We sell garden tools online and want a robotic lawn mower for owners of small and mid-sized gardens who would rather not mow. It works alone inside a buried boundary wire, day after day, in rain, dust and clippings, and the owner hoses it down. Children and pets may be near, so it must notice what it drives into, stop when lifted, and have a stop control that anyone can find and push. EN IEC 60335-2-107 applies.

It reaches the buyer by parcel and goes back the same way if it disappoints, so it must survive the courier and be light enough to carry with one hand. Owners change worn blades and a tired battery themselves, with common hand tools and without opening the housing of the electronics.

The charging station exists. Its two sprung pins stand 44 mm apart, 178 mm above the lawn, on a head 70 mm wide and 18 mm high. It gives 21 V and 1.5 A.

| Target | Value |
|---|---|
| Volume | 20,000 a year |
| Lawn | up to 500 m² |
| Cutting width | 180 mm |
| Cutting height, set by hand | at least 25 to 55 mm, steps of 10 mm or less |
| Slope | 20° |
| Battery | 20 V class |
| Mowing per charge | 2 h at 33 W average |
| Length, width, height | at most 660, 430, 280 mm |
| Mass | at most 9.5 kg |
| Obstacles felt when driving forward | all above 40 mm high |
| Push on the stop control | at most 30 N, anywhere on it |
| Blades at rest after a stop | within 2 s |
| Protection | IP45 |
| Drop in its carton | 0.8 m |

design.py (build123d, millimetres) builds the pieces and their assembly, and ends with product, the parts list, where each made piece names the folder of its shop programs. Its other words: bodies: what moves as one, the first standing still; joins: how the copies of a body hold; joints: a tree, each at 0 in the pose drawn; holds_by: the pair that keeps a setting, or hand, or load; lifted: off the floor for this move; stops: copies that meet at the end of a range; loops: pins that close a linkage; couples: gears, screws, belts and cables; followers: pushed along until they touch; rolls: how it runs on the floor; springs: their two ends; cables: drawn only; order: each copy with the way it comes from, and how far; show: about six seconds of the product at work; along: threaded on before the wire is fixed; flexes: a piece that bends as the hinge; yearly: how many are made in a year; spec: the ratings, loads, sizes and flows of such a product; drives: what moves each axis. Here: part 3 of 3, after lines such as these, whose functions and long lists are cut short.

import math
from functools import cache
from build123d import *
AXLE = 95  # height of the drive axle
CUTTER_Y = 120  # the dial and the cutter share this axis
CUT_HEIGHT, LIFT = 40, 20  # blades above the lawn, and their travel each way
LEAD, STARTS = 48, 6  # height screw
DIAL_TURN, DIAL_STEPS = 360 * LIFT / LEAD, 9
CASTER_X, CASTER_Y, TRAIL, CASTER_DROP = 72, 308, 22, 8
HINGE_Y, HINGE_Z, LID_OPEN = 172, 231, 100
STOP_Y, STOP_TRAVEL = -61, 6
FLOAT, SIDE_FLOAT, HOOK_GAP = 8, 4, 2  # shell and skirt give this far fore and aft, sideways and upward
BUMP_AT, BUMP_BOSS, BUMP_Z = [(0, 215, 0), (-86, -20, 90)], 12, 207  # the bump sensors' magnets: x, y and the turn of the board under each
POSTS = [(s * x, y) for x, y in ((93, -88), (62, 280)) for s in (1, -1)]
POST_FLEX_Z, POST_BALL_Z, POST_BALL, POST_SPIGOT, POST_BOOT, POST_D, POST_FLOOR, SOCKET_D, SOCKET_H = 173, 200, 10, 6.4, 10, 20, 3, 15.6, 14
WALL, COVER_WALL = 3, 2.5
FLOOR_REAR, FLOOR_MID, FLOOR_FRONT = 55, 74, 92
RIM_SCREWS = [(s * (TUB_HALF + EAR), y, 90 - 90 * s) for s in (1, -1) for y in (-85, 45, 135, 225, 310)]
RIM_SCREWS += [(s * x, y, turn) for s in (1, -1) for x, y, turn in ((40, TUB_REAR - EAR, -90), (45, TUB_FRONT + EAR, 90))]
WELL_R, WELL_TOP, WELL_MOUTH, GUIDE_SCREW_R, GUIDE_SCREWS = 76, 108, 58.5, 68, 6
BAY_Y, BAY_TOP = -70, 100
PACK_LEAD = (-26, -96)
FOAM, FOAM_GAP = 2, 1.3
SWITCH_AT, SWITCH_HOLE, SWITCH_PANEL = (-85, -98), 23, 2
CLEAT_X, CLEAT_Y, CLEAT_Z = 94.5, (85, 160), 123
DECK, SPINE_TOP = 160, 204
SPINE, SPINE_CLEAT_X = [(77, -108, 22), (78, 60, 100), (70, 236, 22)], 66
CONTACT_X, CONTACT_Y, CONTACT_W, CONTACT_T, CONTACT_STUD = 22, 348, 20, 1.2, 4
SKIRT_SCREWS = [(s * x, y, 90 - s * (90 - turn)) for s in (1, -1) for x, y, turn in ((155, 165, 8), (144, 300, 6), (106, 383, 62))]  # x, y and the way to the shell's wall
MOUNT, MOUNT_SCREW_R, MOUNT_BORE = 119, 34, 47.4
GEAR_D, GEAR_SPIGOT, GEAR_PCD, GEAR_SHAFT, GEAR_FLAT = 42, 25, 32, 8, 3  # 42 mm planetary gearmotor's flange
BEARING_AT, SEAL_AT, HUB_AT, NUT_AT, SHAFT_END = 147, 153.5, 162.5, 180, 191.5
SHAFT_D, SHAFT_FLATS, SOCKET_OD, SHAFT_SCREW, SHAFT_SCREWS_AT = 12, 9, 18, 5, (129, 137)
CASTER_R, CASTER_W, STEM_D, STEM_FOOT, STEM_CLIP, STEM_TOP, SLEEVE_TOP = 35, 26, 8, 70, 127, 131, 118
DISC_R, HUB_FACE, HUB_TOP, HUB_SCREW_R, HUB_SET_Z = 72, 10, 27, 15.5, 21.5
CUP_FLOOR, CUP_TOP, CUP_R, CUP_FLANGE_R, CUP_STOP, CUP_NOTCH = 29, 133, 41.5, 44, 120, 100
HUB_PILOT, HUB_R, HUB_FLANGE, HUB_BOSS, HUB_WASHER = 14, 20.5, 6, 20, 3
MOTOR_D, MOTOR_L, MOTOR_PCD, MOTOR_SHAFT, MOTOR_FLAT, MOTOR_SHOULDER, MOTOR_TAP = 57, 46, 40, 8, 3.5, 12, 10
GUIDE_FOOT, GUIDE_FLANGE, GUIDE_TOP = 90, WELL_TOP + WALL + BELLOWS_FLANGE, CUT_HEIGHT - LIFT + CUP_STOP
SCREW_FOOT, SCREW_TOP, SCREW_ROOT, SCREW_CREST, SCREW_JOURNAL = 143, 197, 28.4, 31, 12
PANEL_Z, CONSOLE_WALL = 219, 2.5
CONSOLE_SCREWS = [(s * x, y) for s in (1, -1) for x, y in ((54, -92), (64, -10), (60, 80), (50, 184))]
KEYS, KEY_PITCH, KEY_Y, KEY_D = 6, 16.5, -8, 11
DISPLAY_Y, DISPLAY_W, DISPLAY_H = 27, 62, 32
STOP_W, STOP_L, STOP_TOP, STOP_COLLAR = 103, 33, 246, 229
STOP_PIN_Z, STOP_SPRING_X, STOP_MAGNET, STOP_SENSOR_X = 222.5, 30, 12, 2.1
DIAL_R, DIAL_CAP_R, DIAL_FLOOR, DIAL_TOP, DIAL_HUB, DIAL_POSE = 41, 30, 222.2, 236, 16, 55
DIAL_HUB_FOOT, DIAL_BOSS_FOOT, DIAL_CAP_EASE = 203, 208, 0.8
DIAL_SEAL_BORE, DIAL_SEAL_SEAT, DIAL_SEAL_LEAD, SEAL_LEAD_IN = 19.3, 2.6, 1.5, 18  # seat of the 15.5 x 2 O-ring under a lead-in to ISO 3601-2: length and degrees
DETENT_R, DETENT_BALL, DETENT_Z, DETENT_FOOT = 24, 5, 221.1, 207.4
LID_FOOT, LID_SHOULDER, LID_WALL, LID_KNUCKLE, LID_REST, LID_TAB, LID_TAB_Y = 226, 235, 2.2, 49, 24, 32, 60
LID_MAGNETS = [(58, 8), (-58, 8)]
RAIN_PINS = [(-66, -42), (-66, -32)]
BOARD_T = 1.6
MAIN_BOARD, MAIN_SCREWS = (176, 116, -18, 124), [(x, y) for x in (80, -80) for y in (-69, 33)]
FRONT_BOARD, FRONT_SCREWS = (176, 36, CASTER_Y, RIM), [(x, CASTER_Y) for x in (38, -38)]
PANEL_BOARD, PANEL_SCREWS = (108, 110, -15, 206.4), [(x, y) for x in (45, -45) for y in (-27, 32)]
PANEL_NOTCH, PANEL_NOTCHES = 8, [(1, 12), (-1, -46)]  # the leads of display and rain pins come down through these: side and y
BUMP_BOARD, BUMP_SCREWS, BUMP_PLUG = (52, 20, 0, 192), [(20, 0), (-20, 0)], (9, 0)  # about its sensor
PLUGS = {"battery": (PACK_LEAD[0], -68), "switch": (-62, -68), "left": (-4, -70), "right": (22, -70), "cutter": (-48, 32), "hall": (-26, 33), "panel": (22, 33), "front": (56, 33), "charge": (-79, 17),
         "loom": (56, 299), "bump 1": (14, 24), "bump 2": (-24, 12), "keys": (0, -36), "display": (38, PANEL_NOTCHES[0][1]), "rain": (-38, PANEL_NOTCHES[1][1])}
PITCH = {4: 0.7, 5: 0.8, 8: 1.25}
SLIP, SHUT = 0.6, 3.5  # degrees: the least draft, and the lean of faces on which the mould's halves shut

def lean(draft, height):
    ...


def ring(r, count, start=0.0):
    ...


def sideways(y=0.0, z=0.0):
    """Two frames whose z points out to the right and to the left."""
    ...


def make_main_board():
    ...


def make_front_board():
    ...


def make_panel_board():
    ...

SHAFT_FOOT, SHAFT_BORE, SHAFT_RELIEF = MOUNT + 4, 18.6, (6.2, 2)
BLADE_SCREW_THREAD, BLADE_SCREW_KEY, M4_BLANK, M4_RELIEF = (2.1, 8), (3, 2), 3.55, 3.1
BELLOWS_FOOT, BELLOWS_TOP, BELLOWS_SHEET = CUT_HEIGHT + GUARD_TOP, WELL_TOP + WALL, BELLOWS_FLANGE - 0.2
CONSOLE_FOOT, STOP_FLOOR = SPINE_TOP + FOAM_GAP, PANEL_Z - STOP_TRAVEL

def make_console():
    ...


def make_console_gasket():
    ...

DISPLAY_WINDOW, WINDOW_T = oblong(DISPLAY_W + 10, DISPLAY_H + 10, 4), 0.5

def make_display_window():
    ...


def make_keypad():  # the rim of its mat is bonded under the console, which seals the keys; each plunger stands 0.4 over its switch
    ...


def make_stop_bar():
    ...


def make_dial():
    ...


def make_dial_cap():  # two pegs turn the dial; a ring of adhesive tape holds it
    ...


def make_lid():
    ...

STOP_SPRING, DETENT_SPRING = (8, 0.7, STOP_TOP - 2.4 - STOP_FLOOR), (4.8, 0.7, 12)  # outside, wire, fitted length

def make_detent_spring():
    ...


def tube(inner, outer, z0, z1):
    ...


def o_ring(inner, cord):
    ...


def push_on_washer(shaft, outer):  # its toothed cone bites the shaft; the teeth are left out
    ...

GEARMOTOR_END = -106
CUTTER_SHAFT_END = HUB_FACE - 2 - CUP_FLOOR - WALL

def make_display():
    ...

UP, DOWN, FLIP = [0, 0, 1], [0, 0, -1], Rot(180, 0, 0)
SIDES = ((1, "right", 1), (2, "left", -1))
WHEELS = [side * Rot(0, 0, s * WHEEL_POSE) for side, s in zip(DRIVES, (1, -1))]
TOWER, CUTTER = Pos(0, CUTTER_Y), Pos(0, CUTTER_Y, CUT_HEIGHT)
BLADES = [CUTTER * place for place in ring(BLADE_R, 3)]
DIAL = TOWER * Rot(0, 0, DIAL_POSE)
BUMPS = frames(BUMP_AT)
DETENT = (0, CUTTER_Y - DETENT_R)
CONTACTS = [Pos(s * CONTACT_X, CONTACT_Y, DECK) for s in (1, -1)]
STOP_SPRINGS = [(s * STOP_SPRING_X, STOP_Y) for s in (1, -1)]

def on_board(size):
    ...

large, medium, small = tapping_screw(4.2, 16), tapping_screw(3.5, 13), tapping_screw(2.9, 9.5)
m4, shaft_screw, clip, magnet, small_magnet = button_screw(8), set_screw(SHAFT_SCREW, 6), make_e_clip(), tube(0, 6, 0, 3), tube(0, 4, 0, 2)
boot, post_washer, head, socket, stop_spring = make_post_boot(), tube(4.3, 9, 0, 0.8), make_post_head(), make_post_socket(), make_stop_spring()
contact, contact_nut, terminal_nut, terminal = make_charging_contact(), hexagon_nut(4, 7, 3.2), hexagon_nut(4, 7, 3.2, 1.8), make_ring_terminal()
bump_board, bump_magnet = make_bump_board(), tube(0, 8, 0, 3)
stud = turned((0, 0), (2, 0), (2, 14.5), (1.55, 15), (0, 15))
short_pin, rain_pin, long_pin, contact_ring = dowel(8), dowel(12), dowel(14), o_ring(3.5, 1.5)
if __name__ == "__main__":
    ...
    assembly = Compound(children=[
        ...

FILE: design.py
        on_board(MAIN_BOARD) * make_main_board(),  # Main board-1
        *[Pos(x, y, MAIN_BOARD[3] + BOARD_T) * small for x, y in MAIN_SCREWS],  # Main board screw
        on_board(FRONT_BOARD) * make_front_board(),  # Front board-1
        *[Pos(x, y, FRONT_BOARD[3] + BOARD_T) * small for x, y in FRONT_SCREWS],  # Front board screw
        *[place * on_board(BUMP_BOARD) * bump_board for place in BUMPS],  # Bump board
        *[place * Pos(x, y, BUMP_BOARD[3]) * FLIP * small for place in BUMPS for x, y in BUMP_SCREWS],  # Bump board screw
        *[place * Pos(0, 0, -0.58) * contact_ring for place in CONTACTS],  # Contact O-ring
        *[place * contact for place in CONTACTS],  # Charging contact
        *[place * Pos(0, 0, CONTACT_T) * FLIP * stud for place in CONTACTS],  # Contact stud
        *[place * Pos(0, 0, -COVER_WALL - 3.2) * contact_nut for place in CONTACTS],  # Contact nut
        *[place * Pos(0, 0, -COVER_WALL - 4) * terminal for place in CONTACTS],  # Ring terminal
        *[place * Pos(0, 0, -COVER_WALL - 4) * FLIP * terminal_nut for place in CONTACTS],  # Terminal nut
        Pos(0, 0, SPINE_TOP + (FOAM_GAP - FOAM) / 2) * make_console_gasket(),  # Console gasket-1
        Location() * make_console(),  # Console-1
        *[Pos(x, y, SPINE_TOP - COVER_WALL) * FLIP * medium for x, y in CONSOLE_SCREWS],  # Console screw
        Pos(0, DISPLAY_Y, PANEL_Z - WINDOW_T) * make_display_window(),  # Display window-1
        Pos(0, DISPLAY_Y, PANEL_Z - CONSOLE_WALL) * make_display(),  # Display-1
        Pos(0, KEY_Y) * make_keypad(),  # Keypad-1
        on_board(PANEL_BOARD) * make_panel_board(),  # Panel board-1
        *[Pos(x, y, PANEL_BOARD[3]) * FLIP * small for x, y in PANEL_SCREWS],  # Panel board screw
        *[Pos(x, y, PANEL_Z - 11.5) * rain_pin for x, y in RAIN_PINS],  # Rain pin
        Pos(0, STOP_Y) * make_stop_bar(),  # Stop bar-1
        Pos(0, STOP_Y, PANEL_Z + 0.5) * tube(0, STOP_MAGNET, 0, 3),  # Stop magnet-1
        *[Pos(x, y, STOP_FLOOR) * stop_spring for x, y in STOP_SPRINGS],  # Stop spring
        *[side * Pos(0, 0, STOP_W / 2 - 4.5) * long_pin for side in sideways(STOP_Y, STOP_PIN_Z)],  # Stop pin
        TOWER * Pos(0, 0, DIAL_FLOOR - DIAL_SEAL_LEAD - DIAL_SEAL_SEAT / 2) * o_ring(15.5, 2),  # Dial O-ring-1
        Pos(*DETENT, DETENT_FOOT) * make_detent_spring(),  # Detent spring-1
        Pos(*DETENT, DETENT_Z) * Sphere(DETENT_BALL / 2),  # Detent ball-1
        DIAL * make_dial(),  # Dial-1
        TOWER * Pos(0, 0, DIAL_BOSS_FOOT - 0.1) * FLIP * push_on_washer(DIAL_HUB - 2 * lean(SLIP, DIAL_FLOOR - DIAL_BOSS_FOOT + 1.6), 28),  # Dial clip-1
        DIAL * make_dial_cap(),  # Dial cap-1
        Location() * make_lid(),  # Lid-1
        *[Pos(x, y, LID_FOOT) * small_magnet for x, y in LID_MAGNETS],  # Lid magnet
        *[Pos(x, y, LID_FOOT - 2.3) * small_magnet for x, y in LID_MAGNETS],  # Catch magnet
        *[side * Pos(0, 0, LID_KNUCKLE - 3.8) * short_pin for side in sideways(HINGE_Y, HINGE_Z)],  # Lid pin
    ])


# ---------------------------------------------------------------- product

def named(piece, last, first=1):
    return [f"{piece}-{k}" for k in range(first, last + 1)]


def share(piece, side, count):
    """The copies that belong to one side."""
    return named(piece, side * count, (side - 1) * count + 1)


def put(names, way=None, travel=30, **more):
    return {"put": [names] if isinstance(names, str) else names, **({"from": way, "travel": travel} if way else {}), **more}


def group(name, steps, way, travel, **more):
    return [{"group": name, "steps": steps}, put("@" + name, way, travel, **more)]


def tapped(places, z0, z1):
    return [{"male": False, "d": 4, "pitch": PITCH[4], "from": [*tuple(p.position)[:2], z0], "to": [*tuple(p.position)[:2], z1]} for p in places]


def cross_thread(d, outer, inner, z):
    return {"male": False, "d": d, "pitch": PITCH[d], "from": [outer / 2, 0, z], "to": [inner / 2, 0, z]}


def heading(place):
    return list(Plane(place).x_dir)


WHITE, GREEN, BLACK, DARK = "white plastic", "#3fa58e plastic", "black plastic", "#34343c plastic"
MADE = {
    "Shell": ("ASA", WHITE), "Trim": ("ASA", GREEN), "Skirt": ("PP", BLACK), "Grip liner": ("PP-GF30", BLACK), "Tub": ("PP-GF30", BLACK), "Cover": ("PP-GF30", BLACK), "Rim gasket": ("silicone", "#dcdcdc rubber"),
    "Post boot": ("rubber EPDM", "black rubber"), "Post head": ("acetal (POM)", WHITE), "Post socket": ("rubber EPDM", "black rubber"),
    "Motor mount": ("PA6-GF30", BLACK), "Bearing cap": ("PA6-GF30", BLACK), "Wheel shaft": ("stainless steel 303", "stainless steel"),
    "Wheel": ("PP-GF30", GREEN), "Tyre": ("TPE", "black rubber"), "Hub cap": ("PP", GREEN),
    "Caster fork": ("PA6-GF30", BLACK), "Caster wheel": ("PA6", BLACK), "Caster stem": ("stainless steel 304", "stainless steel"), "Caster axle": ("stainless steel 304", "stainless steel"), "Stem cap": ("rubber EPDM", "black rubber"),
    "Bellows": ("rubber EPDM", "black rubber"), "Cup guide": ("acetal (POM)", BLACK), "Motor cup": ("PBT-GF30", BLACK), "Height nut": ("acetal (POM)", WHITE), "Height screw": ("PBT-GF30", BLACK),
    "Height yoke": ("galvanised steel DX51D", "zinc steel"), "Blade guard": ("PP-GF30", BLACK), "Blade hub": ("aluminium 6061-T6", "aluminium"), "Blade disc": ("PA6-GF30", BLACK), "Blade": ("stainless steel 420", "stainless steel"),
    "Blade screw": ("stainless steel 304", "stainless steel"), "Battery hatch": ("PP-GF30", BLACK), "Hatch gasket": ("foam", "black foam"), "Charging contact": ("brass C260", "nickel"),
    "Main board": ("FR4", "green plastic"), "Front board": ("FR4", "green plastic"), "Panel board": ("FR4", "green plastic"), "Bump board": ("FR4", "green plastic"),
    "Console": ("ASA", DARK), "Console gasket": ("foam", "black foam"), "Display window": ("PC", "clear"), "Keypad": ("TPE", "#cfe3dd rubber"), "Stop bar": ("ASA", "#e8463c plastic"),
    "Stop spring": ("stainless steel 304", "stainless steel"), "Detent spring": ("stainless steel 304", "stainless steel"), "Dial": ("ASA", GREEN), "Dial cap": ("ASA", GREEN), "Lid": ("PC", "clear"),
}
STAINLESS = {  # all that gets wet; the M4 and M5 screws and the blade screws carry a locking patch
    "TAPPING 4.2x16 A2": ("Cover screw", "Skirt screw", "Grip screw", "Mount screw", "Guide screw", "Yoke screw", "Hatch screw"),
    "TAPPING 3.5x13 A2": ("Trim screw", "Post screw", "Nut screw", "Guard screw", "Console screw"),
    "ISO7380 M4x8 A2": ("Gearmotor screw", "Cutter motor screw", "Disc screw"), "ISO7380 M4x10 A2": ("Hub screw",), "ISO4026 M4x5 A2": ("Hub set screw",), "STUD M4x15": ("Contact stud",),
    "ISO7089 M4": ("Post washer",), "ISO7089 M8": ("Wheel washer",), "ISO7040 M8": ("Wheel nut",), "DIN6799 7": ("Stem clip", "Axle clip"), "BALL 5": ("Detent ball",),
}
STANDARD = {
    "TAPPING 2.9x9.5": ("Main board screw", "Front board screw", "Bump board screw", "Panel board screw"),
    "ISO4032 M4": ("Contact nut",), "ISO10511 M4": ("Terminal nut",), "ISO4026 M5x6": ("Shaft set screw",), "INSERT M4x6": ("Blade insert",),
    "MAGNET 4x2": ("Lid magnet", "Catch magnet"), "MAGNET 6x3": ("Stem magnet",), "MAGNET 8x3": ("Bump magnet",), "MAGNET 12x3": ("Stop magnet",),
    "ORING 47x2": ("Mount O-ring",), "ORING 50x1.5": ("Motor O-ring",), "ORING 15.5x2": ("Dial O-ring",), "ORING 3.5x1.5": ("Contact O-ring",),
}
THREADS = {
    "Wheel shaft": [{"male": True, "d": 8, "pitch": PITCH[8], "from": [0, 0, NUT_AT + SHAFT_RELIEF[1]], "to": [0, 0, SHAFT_END]}, *[cross_thread(SHAFT_SCREW, SOCKET_OD, GEAR_SHAFT, z) for z in SHAFT_SCREWS_AT]],
    "Blade hub": [*tapped(ring(HUB_SCREW_R, 3, 60), HUB_FACE, HUB_FACE + HUB_FLANGE), cross_thread(4, HUB_BOSS, MOTOR_SHAFT, HUB_SET_Z)],
    "Blade screw": [{"male": True, "d": 4, "pitch": PITCH[4], "from": [0, 0, BLADE_SCREW_THREAD[0]], "to": [0, 0, BLADE_SCREW_THREAD[1]]}],
}
GEARMOTOR = "planetary gear motor 42 mm, 20 V, 15 W, 169:1, 33 rpm, 4.3 N m, encoder"
CUTTER_MOTOR = "brushless motor 57 mm, 20 V, 60 W, 2800 rpm, 0.2 N m, Hall sensors, sealed bearings, stepped shaft with flat and M4 end"
UNITS = {
    "Gearmotor": {"bought": GEARMOTOR, "material": "steel and zinc", "finish": "steel", "grams": 570, "threads": tapped(ring(GEAR_PCD / 2, 4, 45), 0, -8)},
    "Gearmotor shaft": {"bought": GEARMOTOR, "material": "steel C45", "finish": "steel", "grams": 12},
    "Cutter motor": {"bought": CUTTER_MOTOR, "material": "steel and aluminium", "finish": "aluminium", "grams": 460, "threads": tapped(ring(MOTOR_PCD / 2, 4, 45), 0, 7)},
    "Cutter shaft": {"bought": CUTTER_MOTOR, "material": "stainless steel 420", "finish": "steel", "grams": 37, "threads": tapped([Location()], CUTTER_SHAFT_END, CUTTER_SHAFT_END + MOTOR_TAP)},
    "Hub washer": {"bought": "thick washer 4.3 x 12 x 3, stainless", "material": "stainless steel 304", "finish": "stainless steel", "grams": 2.3},
    **{name: {"bought": f"push-on retaining clip for a {shaft} mm shaft, {outer} x 0.4", "material": "stainless spring steel 301", "finish": "stainless steel", "grams": grams}
       for name, shaft, outer, grams in (("Yoke clip", SCREW_JOURNAL, 25, 1.2), ("Dial clip", DIAL_HUB, 28, 1.4))},
    "Battery pack": {"bought": "lithium-ion battery pack 5S2P 18650, 20 V max, 4 Ah, with protection board, thermistor, 15 A fuse, blind-mate plug and pull strap", "material": "cells in shrink sleeve", "finish": "#2458b8 plastic", "grams": 500},
    "Shaft seal": {"bought": "rotary shaft seal 12 x 22 x 7, type AS, nbr", "material": "rubber", "finish": "black rubber", "grams": 4.1},
    **{f"Caster bearing {name} ring": {"bought": "sealed ball bearing 608-2RS, 8 x 22 x 7", "material": "bearing steel 100Cr6", "finish": "steel", "grams": grams} for name, grams in (("outer", 8.5), ("inner", 3.5))},
    **{f"Wheel bearing {name} ring": {"bought": "sealed ball bearing 6901-2RS, 12 x 24 x 6", "material": "bearing steel 100Cr6", "finish": "steel", "grams": grams} for name, grams in (("outer", 7.5), ("inner", 3.5))},
    **{name: {"bought": f"half-length grooved pin ISO 8745, 3 x {length}, stainless", "material": "stainless steel 304", "finish": "stainless steel", "grams": grams} for name, length, grams in (("Lid pin", 8, 0.44), ("Stop pin", 14, 0.77))},
    "Rain pin": {"bought": "solder terminal pin 3 x 12, nickel-plated brass", "material": "brass C360", "finish": "nickel", "grams": 0.7},
    "Stem bush": {"bought": "flanged plain bush 8 x 10 x 10, flange 15, plastic", "material": "filled pa6 with solid lubricant", "finish": "dark grey plastic", "grams": 0.55},
    "Caster spacer": {"bought": "nylon spacer sleeve 8.2 x 12 x 4", "material": "PA6", "finish": WHITE, "grams": 0.3},
    "Battery socket": {"bought": "blind-mate panel socket, 4-way, 4.2 mm pitch, 13 A, snap-in, keyed", "material": "PA6", "finish": WHITE, "grams": 3},
    "Main switch": {"bought": "round rocker switch with sealing boot and panel gasket, hole 23, on-off, 16 A, IP65", "material": "PA6", "finish": BLACK, "grams": 9},
    "Vent": {"bought": "snap-in membrane vent with O-ring, for a 10 mm hole, IP67", "material": "PA6", "finish": BLACK, "grams": 1},
    "Ring terminal": {"bought": "ring terminal 1.5 mm2, M4", "material": "copper", "finish": "tin", "grams": 0.7},
    "Display": {"bought": "graphic LCD module 128 x 64 with backlight, I2C, 3.3 V, 68 x 37", "material": "glass", "finish": "#6fb5a8 plastic", "grams": 14},
}


def drive_steps(k, side, s):
    out, back = [s, 0, 0], [-s, 0, 0]
    return [
        *group(f"{side} drive", [put([f"Gearmotor-{k}", f"Gearmotor shaft-{k}"]), put(f"Motor mount-{k}", out), put(share("Gearmotor screw", k, 4), out), put(f"Wheel shaft-{k}", out),
                                 put(share("Shaft set screw", k, 2), heading(WHEELS[k - 1]), 10), put(f"Mount O-ring-{2 * k - 1}", back, 115), put(f"Mount O-ring-{2 * k}", out, 75)], out, 115),
        *group(f"{side} cap", [put(f"Bearing cap-{k}"), put(f"Shaft seal-{k}", out, 12), put([f"Wheel bearing outer ring-{k}", f"Wheel bearing inner ring-{k}"], back, 35)], out, 75),
        put(share("Mount screw", k, 4), out),
    ]


def caster_steps(k, side):
    wheel = [put(f"Caster wheel-{k}")]
    for n, way in ((2 * k - 1, RIGHT), (2 * k, LEFT)):
        wheel += [put([f"Caster bearing outer ring-{n}", f"Caster bearing inner ring-{n}"], way, 12), put(f"Caster spacer-{n}", way, 8)]
    return [
        *group(f"{side} caster", [put(f"Caster fork-{k}"), put(f"Caster stem-{k}", UP), *group(f"{side} roller", wheel, DOWN, 50), put(f"Caster axle-{k}", LEFT, 50),
                                  put(f"Axle clip-{k}", UP, 10)], DOWN, 50),
        put(f"Stem clip-{k}", LEFT, 12), put(f"Stem magnet-{k}", UP, 10), put(f"Stem cap-{k}", UP, 35),
    ]


def wheel_steps(k, side, s):
    out = [s, 0, 0]
    return [*group(f"{side} wheel", [put(f"Wheel-{k}"), put(f"Tyre-{k}", out, 50)], out, 55), put(f"Wheel washer-{k}", out, 15), put(f"Wheel nut-{k}", out, 15), put(f"Hub cap-{k}", out, 15)]


AHEAD, ASTERN, RIGHT, LEFT = [0, 1, 0], [0, -1, 0], [1, 0, 0], [-1, 0, 0]
MAIN_PLUG_Z, FRONT_PLUG_Z, CONTACT_WIRE_Z = MAIN_BOARD[3] + BOARD_T + 8, FRONT_BOARD[3] + BOARD_T + 3, DECK - COVER_WALL - 5.2


def cable(d, colour, *points):
    """Points are x, y, z and the way that the cable runs there, with the body last if it isn't the frame."""
    return {"d": d, "finish": colour + " rubber", "through": [[body[0] if body else "frame", [x, y, z], way] for x, y, z, way, *body in points]}

def arch(x, y, plug, aside=0.0):
    """Up from x, y, and over in a half circle down into a plug of the main board."""
    a, b = PLUGS[plug][0] + aside, PLUGS[plug][1]
    span = math.hypot(a - x, b - y)
    return [(x, y, MAIN_PLUG_Z, UP), ((x + a) / 2, (y + b) / 2, MAIN_PLUG_Z + span / 2, [(a - x) / span, (b - y) / span, 0]), (a, b, MAIN_PLUG_Z, DOWN)]


def motor_cable(side, s):
    x, z = s * (MOUNT + GEARMOTOR_END + 6), AXLE + 17
    return cable(4, "grey", (x, -7, z, ASTERN), (PLUGS[side][0], -80, z, ASTERN), (PLUGS[side][0], -97, z + 17, UP), *arch(PLUGS[side][0], -97, side))


def cutter_cable(d, plug, x):
    outlet, y, (a, b) = CUT_HEIGHT + CUP_FLOOR + WALL + MOTOR_L - 3, CUTTER_Y - 34.5, PLUGS[plug]
    return cable(d, "black", (x, y, outlet, UP, "cup"), (x, y, outlet + 22, UP, "cup"), (x, y - 16, outlet + 38, ASTERN, "cup"), (a + 14, b + 6, 178, [-0.9, -0.4, 0]), (a, b, 162, DOWN),
                 (a, b, MAIN_PLUG_Z, DOWN))


def charge_wire(colour, s):
    x, (a, b) = s * 1.2 - CLEAT_X, PLUGS["charge"]
    return cable(2.2, colour, (a, b - 2 * s, MAIN_PLUG_Z, UP), (a - 5 + 2 * s, b + 14, MAIN_PLUG_Z + 13, [-0.3, 1, 0]), *[(x, y, CLEAT_Z, AHEAD) for y in CLEAT_Y], (-60 + 30 * s, 226, 132, [0.6 + 0.3 * s, 0.7, 0.1]),
                 (s * CONTACT_X, FRONT_BOARD[2] - 12, CONTACT_WIRE_Z - 1, AHEAD), (s * CONTACT_X, CONTACT_Y - 15, CONTACT_WIRE_Z, AHEAD))


def bump_cable(k, *way):
    x, y, _ = (BUMPS[k - 1] * Pos(*BUMP_PLUG)).position
    return cable(3.4, "grey", (x, y, BUMP_BOARD[3] - 6, DOWN), *way, (*PLUGS[f"bump {k}"], 192, UP), (*PLUGS[f"bump {k}"], PANEL_BOARD[3] - 6, UP))


def under_panel(plug, aside=0.0):
    """Down through a notch of the panel board, and in a loop up into a plug on its underside."""
    x, y = PLUGS[plug]
    s, notch, z = math.copysign(1, x), PANEL_BOARD[0] / 2 - PANEL_NOTCH + 2.5, PANEL_BOARD[3]
    return [(s * notch, y + aside, z, DOWN), (s * notch, y + aside, z - 14, DOWN), ((s * notch + x) / 2, y + aside, z - 19, [-s, 0, 0]), (x, y + aside, z - 14, UP), (x, y + aside, z - 4, UP)]


POST_SWING = math.degrees(math.asin((FLOAT + 0.03) / (POST_BALL_Z - POST_FLEX_Z)))

product = {
    "name": "Robotic lawn mower, 20 V",
    "yearly": 20000,
    "pieces": {
        **{name: {"folder": name.lower().replace(" ", "_"), "material": material, "finish": finish, **({"threads": THREADS[name]} if name in THREADS else {})} for name, (material, finish) in MADE.items()},
        **{name: {"bought": size, "material": "stainless steel 304", "finish": "stainless steel"} for size, names in STAINLESS.items() for name in names},
        **{name: {"bought": size} for size, names in STANDARD.items() for name in names},
        **UNITS,
    },
    "bodies": {
        "frame": ["Tub-1"],
        "shell": ["Shell-1", "Trim-1", *named("Trim screw", 6), *named("Bump magnet", 2), *named("Post socket", 4), "Skirt-1", *named("Skirt screw", len(SKIRT_SCREWS)), "Grip liner-1", *named("Grip screw", 2)],
        **{f"post {k}": [f"Post head-{k}"] for k in range(1, 5)},
        **{f"{side} wheel": [*[f"{name}-{k}" for name in ("Gearmotor shaft", "Wheel shaft", "Wheel bearing inner ring", "Wheel", "Tyre", "Wheel washer", "Wheel nut", "Hub cap")],
                             *share("Shaft set screw", k, 2)] for k, side, _ in SIDES},
        **{f"{side} caster": [*[f"{name}-{k}" for name in ("Caster fork", "Caster stem", "Stem clip", "Stem magnet", "Caster axle", "Axle clip")], *share("Caster bearing inner ring", k, 2),
                              *share("Caster spacer", k, 2)] for k, side, _ in SIDES},
        **{f"{side} roller": [f"Caster wheel-{k}", *share("Caster bearing outer ring", k, 2)] for k, side, _ in SIDES},
        "dial": ["Dial-1", "Dial cap-1", "Dial clip-1", "Height screw-1", "Yoke clip-1"],
        "detent": ["Detent ball-1"],
        "cup": ["Motor cup-1", "Motor O-ring-1", "Cutter motor-1", *named("Cutter motor screw", 4), "Height nut-1", *named("Nut screw", 3), "Blade guard-1", *named("Guard screw", 3)],
        "disc": ["Cutter shaft-1", "Blade hub-1", "Hub set screw-1", "Hub washer-1", "Hub screw-1", "Blade disc-1", *named("Disc screw", 3), *named("Blade insert", 3), *named("Blade screw", 3)],
        **{f"blade {k}": [f"Blade-{k}"] for k in range(1, 4)},
        "stop bar": ["Stop bar-1", "Stop magnet-1"],
        "lid": ["Lid-1", *named("Lid magnet", 2)],
    },
    "joins": [
        *[[f"Post boot-{k}", f"Post head-{k}", "press"] for k in range(1, 5)],
        *[[name, "Shell-1", "press"] for name in named("Post socket", 4)], *[[name, "Shell-1", "glue"] for name in named("Bump magnet", 2)],
        *[[f"{a}-{k}", f"{b}-{k}", "press"] for k in (1, 2) for a, b in (("Wheel bearing outer ring", "Bearing cap"), ("Shaft seal", "Bearing cap"), ("Tyre", "Wheel"), ("Caster stem", "Caster fork"))],
        *[[f"Hub cap-{k}", f"Wheel-{k}", "snap"] for k in (1, 2)],
        *[[name, f"Caster wheel-{k}", "press"] for k in (1, 2) for name in share("Caster bearing outer ring", k, 2)],
        *[[f"Stem magnet-{k}", f"Caster stem-{k}", "glue"] for k in (1, 2)],
        *[[name, "Tub-1", "press"] for name in (*named("Stem bush", 4), *named("Stem cap", 2))],
        *[[name, "Blade disc-1", "press"] for name in named("Blade insert", 3)],  # knurled, and melted in with a hot tip
        *[[f"Contact stud-{k}", f"Charging contact-{k}", "press"] for k in (1, 2)],  # clinched: its ribbed head sinks flush into the sheet
        *[[name, "Console-1", "press"] for name in (*named("Lid pin", 2), *named("Stop pin", 2))],
        *[[name, "Console-1", "glue"] for name in ("Display-1", "Display window-1", "Keypad-1", *named("Rain pin", 2), *named("Catch magnet", 2))],
        ["Stop magnet-1", "Stop bar-1", "glue"],  # north pole down; should it come loose, it drops onto the sensors and stops the mower
        ["Yoke clip-1", "Height screw-1", "clamp"], ["Dial clip-1", "Dial-1", "clamp"],
        *[[name, "Lid-1", "glue"] for name in named("Lid magnet", 2)],
        ["Main switch-1", "Tub-1", "snap"], ["Battery socket-1", "Tub-1", "snap"], ["Vent-1", "Cover-1", "snap"], ["Dial cap-1", "Dial-1", "glue"],
    ],
    "joints": [
        *[{"name": f"{side} wheel", "type": "hinge", "on": "frame", "moves": f"{side} wheel", "at": [s * BEARING_AT, 0, AXLE], "axis": [-1, 0, 0]} for _, side, s in SIDES],
        *[{"name": f"{side} caster", "type": "turn-slide", "on": "frame", "moves": f"{side} caster", "at": [s * CASTER_X, CASTER_Y, FLOOR_FRONT], "axis": DOWN, "range": [0, CASTER_DROP], "lifted": True,
           "holds_by": "load"} for _, side, s in SIDES],
        *[{"name": f"{side} roller", "type": "hinge", "on": f"{side} caster", "moves": f"{side} roller", "at": [s * CASTER_X, CASTER_Y - TRAIL, CASTER_R], "axis": [-1, 0, 0]} for _, side, s in SIDES],
        {"name": "dial", "type": "hinge", "on": "frame", "moves": "dial", "at": [0, CUTTER_Y, DIAL_FLOOR], "axis": DOWN, "range": [-DIAL_TURN, DIAL_TURN], "holds_by": ["Detent ball-1", "Dial-1"]},
        {"name": "detent", "type": "slide", "on": "frame", "moves": "detent", "at": [*DETENT, DETENT_Z], "axis": UP, "range": [-1.8, 0.2]},
        {"name": "lift", "type": "slide", "on": "frame", "moves": "cup", "at": [0, CUTTER_Y, GUIDE_FLANGE], "axis": UP, "range": [-LIFT, LIFT]},
        {"name": "cutter", "type": "hinge", "on": "cup", "moves": "disc", "at": [0, CUTTER_Y, CUT_HEIGHT + CUP_FLOOR + WALL], "axis": DOWN},  # it runs the way that tightens the hub's screw
        *[{"name": f"blade {k + 1}", "type": "hinge", "on": "disc", "moves": f"blade {k + 1}", "at": list(place.position), "axis": UP} for k, place in enumerate(BLADES)],
        {"name": "stop", "type": "slide", "on": "frame", "moves": "stop bar", "at": [0, STOP_Y, STOP_PIN_Z], "axis": DOWN, "range": [0, STOP_TRAVEL]},
        # Two pairs of magnets hold the lid shut; open, it leans back on its stops by its weight
        {"name": "lid", "type": "hinge", "on": "frame", "moves": "lid", "at": [0, HINGE_Y, HINGE_Z], "axis": [-1, 0, 0], "range": [0, LID_OPEN], "holds_by": "hand"},
        *[{"name": f"post {k + 1}", "type": "hinge", "on": "frame", "moves": f"post {k + 1}", "at": [x, y, POST_FLEX_Z], "axis": [1, 0, 0], "range": [-POST_SWING, POST_SWING], "flexes": f"Post boot-{k + 1}"}
          for k, (x, y) in enumerate(POSTS)],
        {"name": "shell", "type": "ball", "on": "post 1", "moves": "shell", "at": [*POSTS[0], POST_BALL_Z], "axis": UP, "range": [-18, 18]},
    ],
    "loops": [{"between": ["shell", f"post {k + 2}"], "at": [x, y, POST_BALL_Z], "axis": UP, "type": "ball"} for k, (x, y) in enumerate(POSTS[1:])],
    "stops": [
        *[{"joint": "dial", "at": s * DIAL_TURN, "between": ["Dial-1", "Console-1"]} for s in (1, -1)],
        *[{"joint": "post 1", "at": s * POST_SWING, "between": [name, "Tub-1"]} for s, name in ((1, "Skirt-1"), (-1, "Grip liner-1"))],
        *[{"joint": "lid", "at": at, "between": ["Lid-1", "Console-1"]} for at in (0, LID_OPEN)],
        {"joint": "stop", "at": 0, "between": ["Stop bar-1", "Stop pin-1"]}, {"joint": "stop", "at": STOP_TRAVEL, "between": ["Stop bar-1", "Console-1"]},
    ],
    "couples": [{"follows": "lift", "drive": "dial", "ratio": LEAD / 360, "starts": STARTS, "between": ["Height nut-1", "Height screw-1"]}],
    "followers": [{"joint": "detent", "between": ["Detent ball-1", "Dial-1"], "toward": 1}],
    "springs": [
        *[{"copy": f"Stop spring-{k + 1}", "from": ["frame", [x, y, STOP_FLOOR]], "to": ["stop bar", [x, y, STOP_FLOOR + STOP_SPRING[2]]]} for k, (x, y) in enumerate(STOP_SPRINGS)],
        {"copy": "Detent spring-1", "from": ["frame", [*DETENT, DETENT_FOOT]], "to": ["detent", [*DETENT, DETENT_FOOT + DETENT_SPRING[2]]]},
        {"copy": "Bellows-1", "from": ["frame", [0, CUTTER_Y, GUIDE_FLANGE]], "to": ["cup", [0, CUTTER_Y, BELLOWS_FOOT]]},  # a seal that folds, with 6 N at most
    ],
    "rolls": {"along": AHEAD, "wheels": [[f"{side} {joint}", f"{piece}-{k}"] for joint, piece in (("wheel", "Tyre"), ("roller", "Caster wheel")) for k, side, _ in SIDES]},
    "drives": [
        *[{"joint": f"{side} wheel", "by": [f"Gearmotor-{k}", f"Gearmotor shaft-{k}"], "rated": 4.3, "peak": 7, "speed": 198, "brake": False} for k, side, _ in SIDES],
        {"joint": "cutter", "by": ["Cutter motor-1", "Cutter shaft-1"], "rated": 0.2, "peak": 0.3, "speed": 16800, "brake": False},
    ],
    # Rails, all on the main board:
    #   battery   15 to 21 V, 10 A at most, from the pack through a 10 A fuse and the main switch; the station charges it at 21 V, 1.5 A through a 3 A fuse, a switch that is on until the controller ends the charge, and a diode,
    #             which join it on the pack's side of the main switch: switched off, the mower charges and nothing else is live
    #   motors    the battery rail through the stop relay, 10 A; with the relay open, 40 mA at most through a resistor keep the bridges braking
    #   12 V      0.1 A, linear regulator: gate drivers and the relay's coil
    #   5 V       0.5 A, step-down converter: buzzer and the cutter's Hall sensors
    #   3.3 V     0.4 A, linear regulator: controller, Wi-Fi, tilt sensor, encoders and the small boards
    # Each wheel motor has a DRV8871 bridge, limited to 2 A, and a shunt by which the controller feels a blocked or spinning wheel; its six-core cable also brings the encoder to two timer inputs.
    # The cutter has three IR2104 half bridges, each with its own shut-down line, limited to 6 A, on the three-core cable; its Hall sensors come by the five-core cable. No motor has a brake: the bridges short the windings.
    # The front loom brings both boundary coils and both lift sensors to analogue inputs. The two three-axis bump sensors plug into the panel board.
    # Each stop channel is a linear Hall sensor and a comparator under the middle of the bar: 26 mT with the bar up, 45 mT or more with any corner down, and it trips at 35 mT, 1.5 mm into the stroke.
    # The panel loom brings keys, display and bump sensors (I2C), the rain pins and both stop channels, which fall to stop if their own core, the supply or the return breaks.
    # The first channel clears a latch that drops the stop relay; on either the controller brakes, and it sets the latch again only after a restart at the keys.
    "cables": [
        *[cable(d, colour, (PACK_LEAD[0] + 2.1 * s, PACK_LEAD[1] - 2 + 4 * abs(s), BAY_TOP + 13, UP), *arch(PACK_LEAD[0] + 4 * s, PACK_LEAD[1], "battery", 4 * s))
          for d, colour, s in ((2.4, "red", -1), (1.3, "white", 0), (2.4, "black", 1))],
        *[cable(2.4, "brown", (SWITCH_AT[0] + 3.5 * s, SWITCH_AT[1], FLOOR_REAR + 25, UP), *arch(-74 + 3 * s, -94, "switch", 2 * s)) for s in (1, -1)],
        *[motor_cable(side, s) for _, side, s in SIDES],
        cutter_cable(4.5, "cutter", -1.8), cutter_cable(3, "hall", 2.4),
        cable(4.5, "grey", (*PLUGS["front"], MAIN_PLUG_Z, UP), (PLUGS["front"][0] + 14, 44, MAIN_PLUG_Z + 17, [0.8, 0.6, 0]), *[(CLEAT_X, y, CLEAT_Z + 1, AHEAD) for y in CLEAT_Y],
              (PLUGS["loom"][0], 270, FRONT_PLUG_Z, AHEAD), (PLUGS["loom"][0], PLUGS["loom"][1] - 8, FRONT_PLUG_Z, AHEAD)),
        charge_wire("red", 1), charge_wire("black", -1),
        bump_cable(1, (32, BUMP_AT[0][1] - 4, 172, [0.9, -0.4, 0]), (SPINE_CLEAT_X - 4, 170, 184, [0.15, -1, 0.15]), (SPINE_CLEAT_X, CUTTER_Y, 192, ASTERN), (58, 66, 184, [-0.4, -1, -0.2]), (28, 34, 176, [-0.8, -0.6, 0])),
        bump_cable(2, (-72, -6, 171, [0.94, 0.35, 0]), (-40, 6, 174, [0.94, 0.35, 0.1])),
        # This one runs to the cover in a loop, so that it can be lifted and the plug pulled.
        cable(4.5, "grey", (*PLUGS["panel"], MAIN_PLUG_Z, UP), (40, 30, 153, RIGHT), (64, 6, 156, ASTERN), (64, -55, 160, ASTERN), (34, -82, 164, LEFT), (0, -56, 170, AHEAD),
              (*PLUGS["keys"], 190, UP), (*PLUGS["keys"], PANEL_BOARD[3] - 6, UP)),
        cable(1, "white", (DISPLAY_W / 2 + 1, PLUGS["display"][1], PANEL_Z - 6, RIGHT), (42, PLUGS["display"][1], PANEL_Z - 6, RIGHT), *under_panel("display")),
        *[cable(1.2, "blue", (x + 1.5, y, PANEL_Z - 9, RIGHT), (-56, (y + PLUGS["rain"][1]) / 2, PANEL_Z - 8, [1, (PLUGS["rain"][1] - y) / 12, 0]), *under_panel("rain", aside))
          for (x, y), aside in zip(RAIN_PINS, (-0.7, 0.7))],
    ],
    "order": [
        put("Tub-1"), put(["Stem bush-1", "Stem bush-3", "Main switch-1", "Battery socket-1"], DOWN, 60), put(["Stem bush-2", "Stem bush-4"], UP, 15),
        *[step for side in SIDES for step in drive_steps(*side)],
        put("Bellows-1", UP, 75), put("Cup guide-1", UP, 55), put(named("Guide screw", GUIDE_SCREWS), UP),
        *group("cutter", [put("Motor cup-1"), put("Motor O-ring-1", UP, 110), put(["Cutter motor-1", "Cutter shaft-1"], UP, 130), put(named("Cutter motor screw", 4), DOWN), put("Height nut-1", UP, 20), put(named("Nut screw", 3), UP),
                          *group("yoke", [put("Height screw-1"), put("Height yoke-1", UP, 90), put("Yoke clip-1", UP)], UP, 36, lead=LEAD, at=[0, CUTTER_Y, SCREW_FOOT])], UP, 100),
        put(named("Yoke screw", 2), UP),
        put("Blade hub-1", DOWN), put("Hub washer-1", DOWN), put("Hub screw-1", DOWN), put("Hub set screw-1", RIGHT, 10), put("Blade guard-1", DOWN, 40), put(named("Guard screw", 3), DOWN, 40),
        *group("disc", [put("Blade disc-1"), put(named("Blade insert", 3), DOWN, 10), put(named("Blade", 3), DOWN, 10), put(named("Blade screw", 3), DOWN, 15)], DOWN, 20), put(named("Disc screw", 3), DOWN),
        *[step for k, side, _ in SIDES for step in caster_steps(k, side)],
        put(["Main board-1", "Front board-1"], UP), put([*named("Main board screw", 4), *named("Front board screw", 2)], UP),
        put("Battery pack-1", DOWN, 45), put("Hatch gasket-1", DOWN, 10), put("Battery hatch-1", DOWN, 10), put(named("Hatch screw", 4), DOWN),
        put("Rim gasket-1", UP, 10),
        *group("cover", [
            put("Cover-1"), put([*named("Contact O-ring", 2), *named("Post boot", 4), "Vent-1", "Console gasket-1"], UP), put(named("Post washer", 4), UP), put(named("Post screw", 4), UP, 40),
            *[step for k, side, _ in SIDES for step in group(f"{side} contact", [put(f"Charging contact-{k}"), put(f"Contact stud-{k}", UP, 20)], UP, 20)], put(named("Post head", 4), UP),
            put([*named("Contact nut", 2), *named("Bump board", 2)], DOWN, 60), put([*named("Ring terminal", 2), *named("Bump board screw", 4)], DOWN, 60), put(named("Terminal nut", 2), DOWN),
            *group("console", [
                put("Console-1"), put(["Display window-1", *named("Rain pin", 2), *named("Catch magnet", 2), *named("Stop spring", 2)], UP), put(["Display-1", "Keypad-1"], DOWN, 20), put("Panel board-1", DOWN, 15),
                put(named("Panel board screw", 4), DOWN), *group("stop bar", [put("Stop bar-1"), put("Stop magnet-1", DOWN, 10)], UP, 30),
                *[put(f"Stop pin-{k}", [s, 0, 0]) for k, _, s in SIDES],
                put(["Dial O-ring-1", "Detent spring-1"], UP), put("Detent ball-1", UP, 20), put("Dial-1", UP, 35), put("Dial clip-1", DOWN, 10), put("Dial cap-1", UP, 20)], UP, 20),
            put(named("Console screw", 8), DOWN, 70)], UP, 90),  # the dial is turned until its socket drops over the stem's flat
        put(named("Cover screw", len(RIM_SCREWS)), UP),
        *group("lid", [put("Lid-1"), put(named("Lid magnet", 2), DOWN, 10)], UP, 30), *[put(f"Lid pin-{k}", [s, 0, 0], 15) for k, _, s in SIDES],
        *group("shell", [put("Shell-1"), put("Trim-1", UP, 60), put([*named("Trim screw", 6), *named("Bump magnet", 2), *named("Post socket", 4)], DOWN)], UP, 200),
        put(["Skirt-1", "Grip liner-1"], DOWN, 130), put([*named("Skirt screw", len(SKIRT_SCREWS)), *named("Grip screw", 2)], DOWN, 100),
        *[step for side in SIDES for step in wheel_steps(*side)],
    ],
    "show": [
        {"move": {"lid": 90}, "seconds": 0.8}, {"move": {"dial": -DIAL_TURN / 2}, "seconds": 0.8}, {"move": {"lid": 0}, "seconds": 0.7},
        {"move": {"roll": 600, "cutter": 2880}, "seconds": 2.2, "steady": True},
        {"move": {"post 1": POST_SWING, "cutter": 3240}, "seconds": 0.3, "steady": True},
        {"move": {"post 1": 0, "roll": 450, "cutter": 3960, "right caster.turn": 180, "left caster.turn": 180}, "seconds": 0.9, "steady": True},
        {"move": {"stop": STOP_TRAVEL, "cutter": 4140}, "seconds": 0.4}, {"move": {"stop": 0}, "seconds": 0.3},
    ],
    "spec": {"grams": 8000, "volts": 20, "watts": 33, "ip": 45, "run_hours": 2},
}
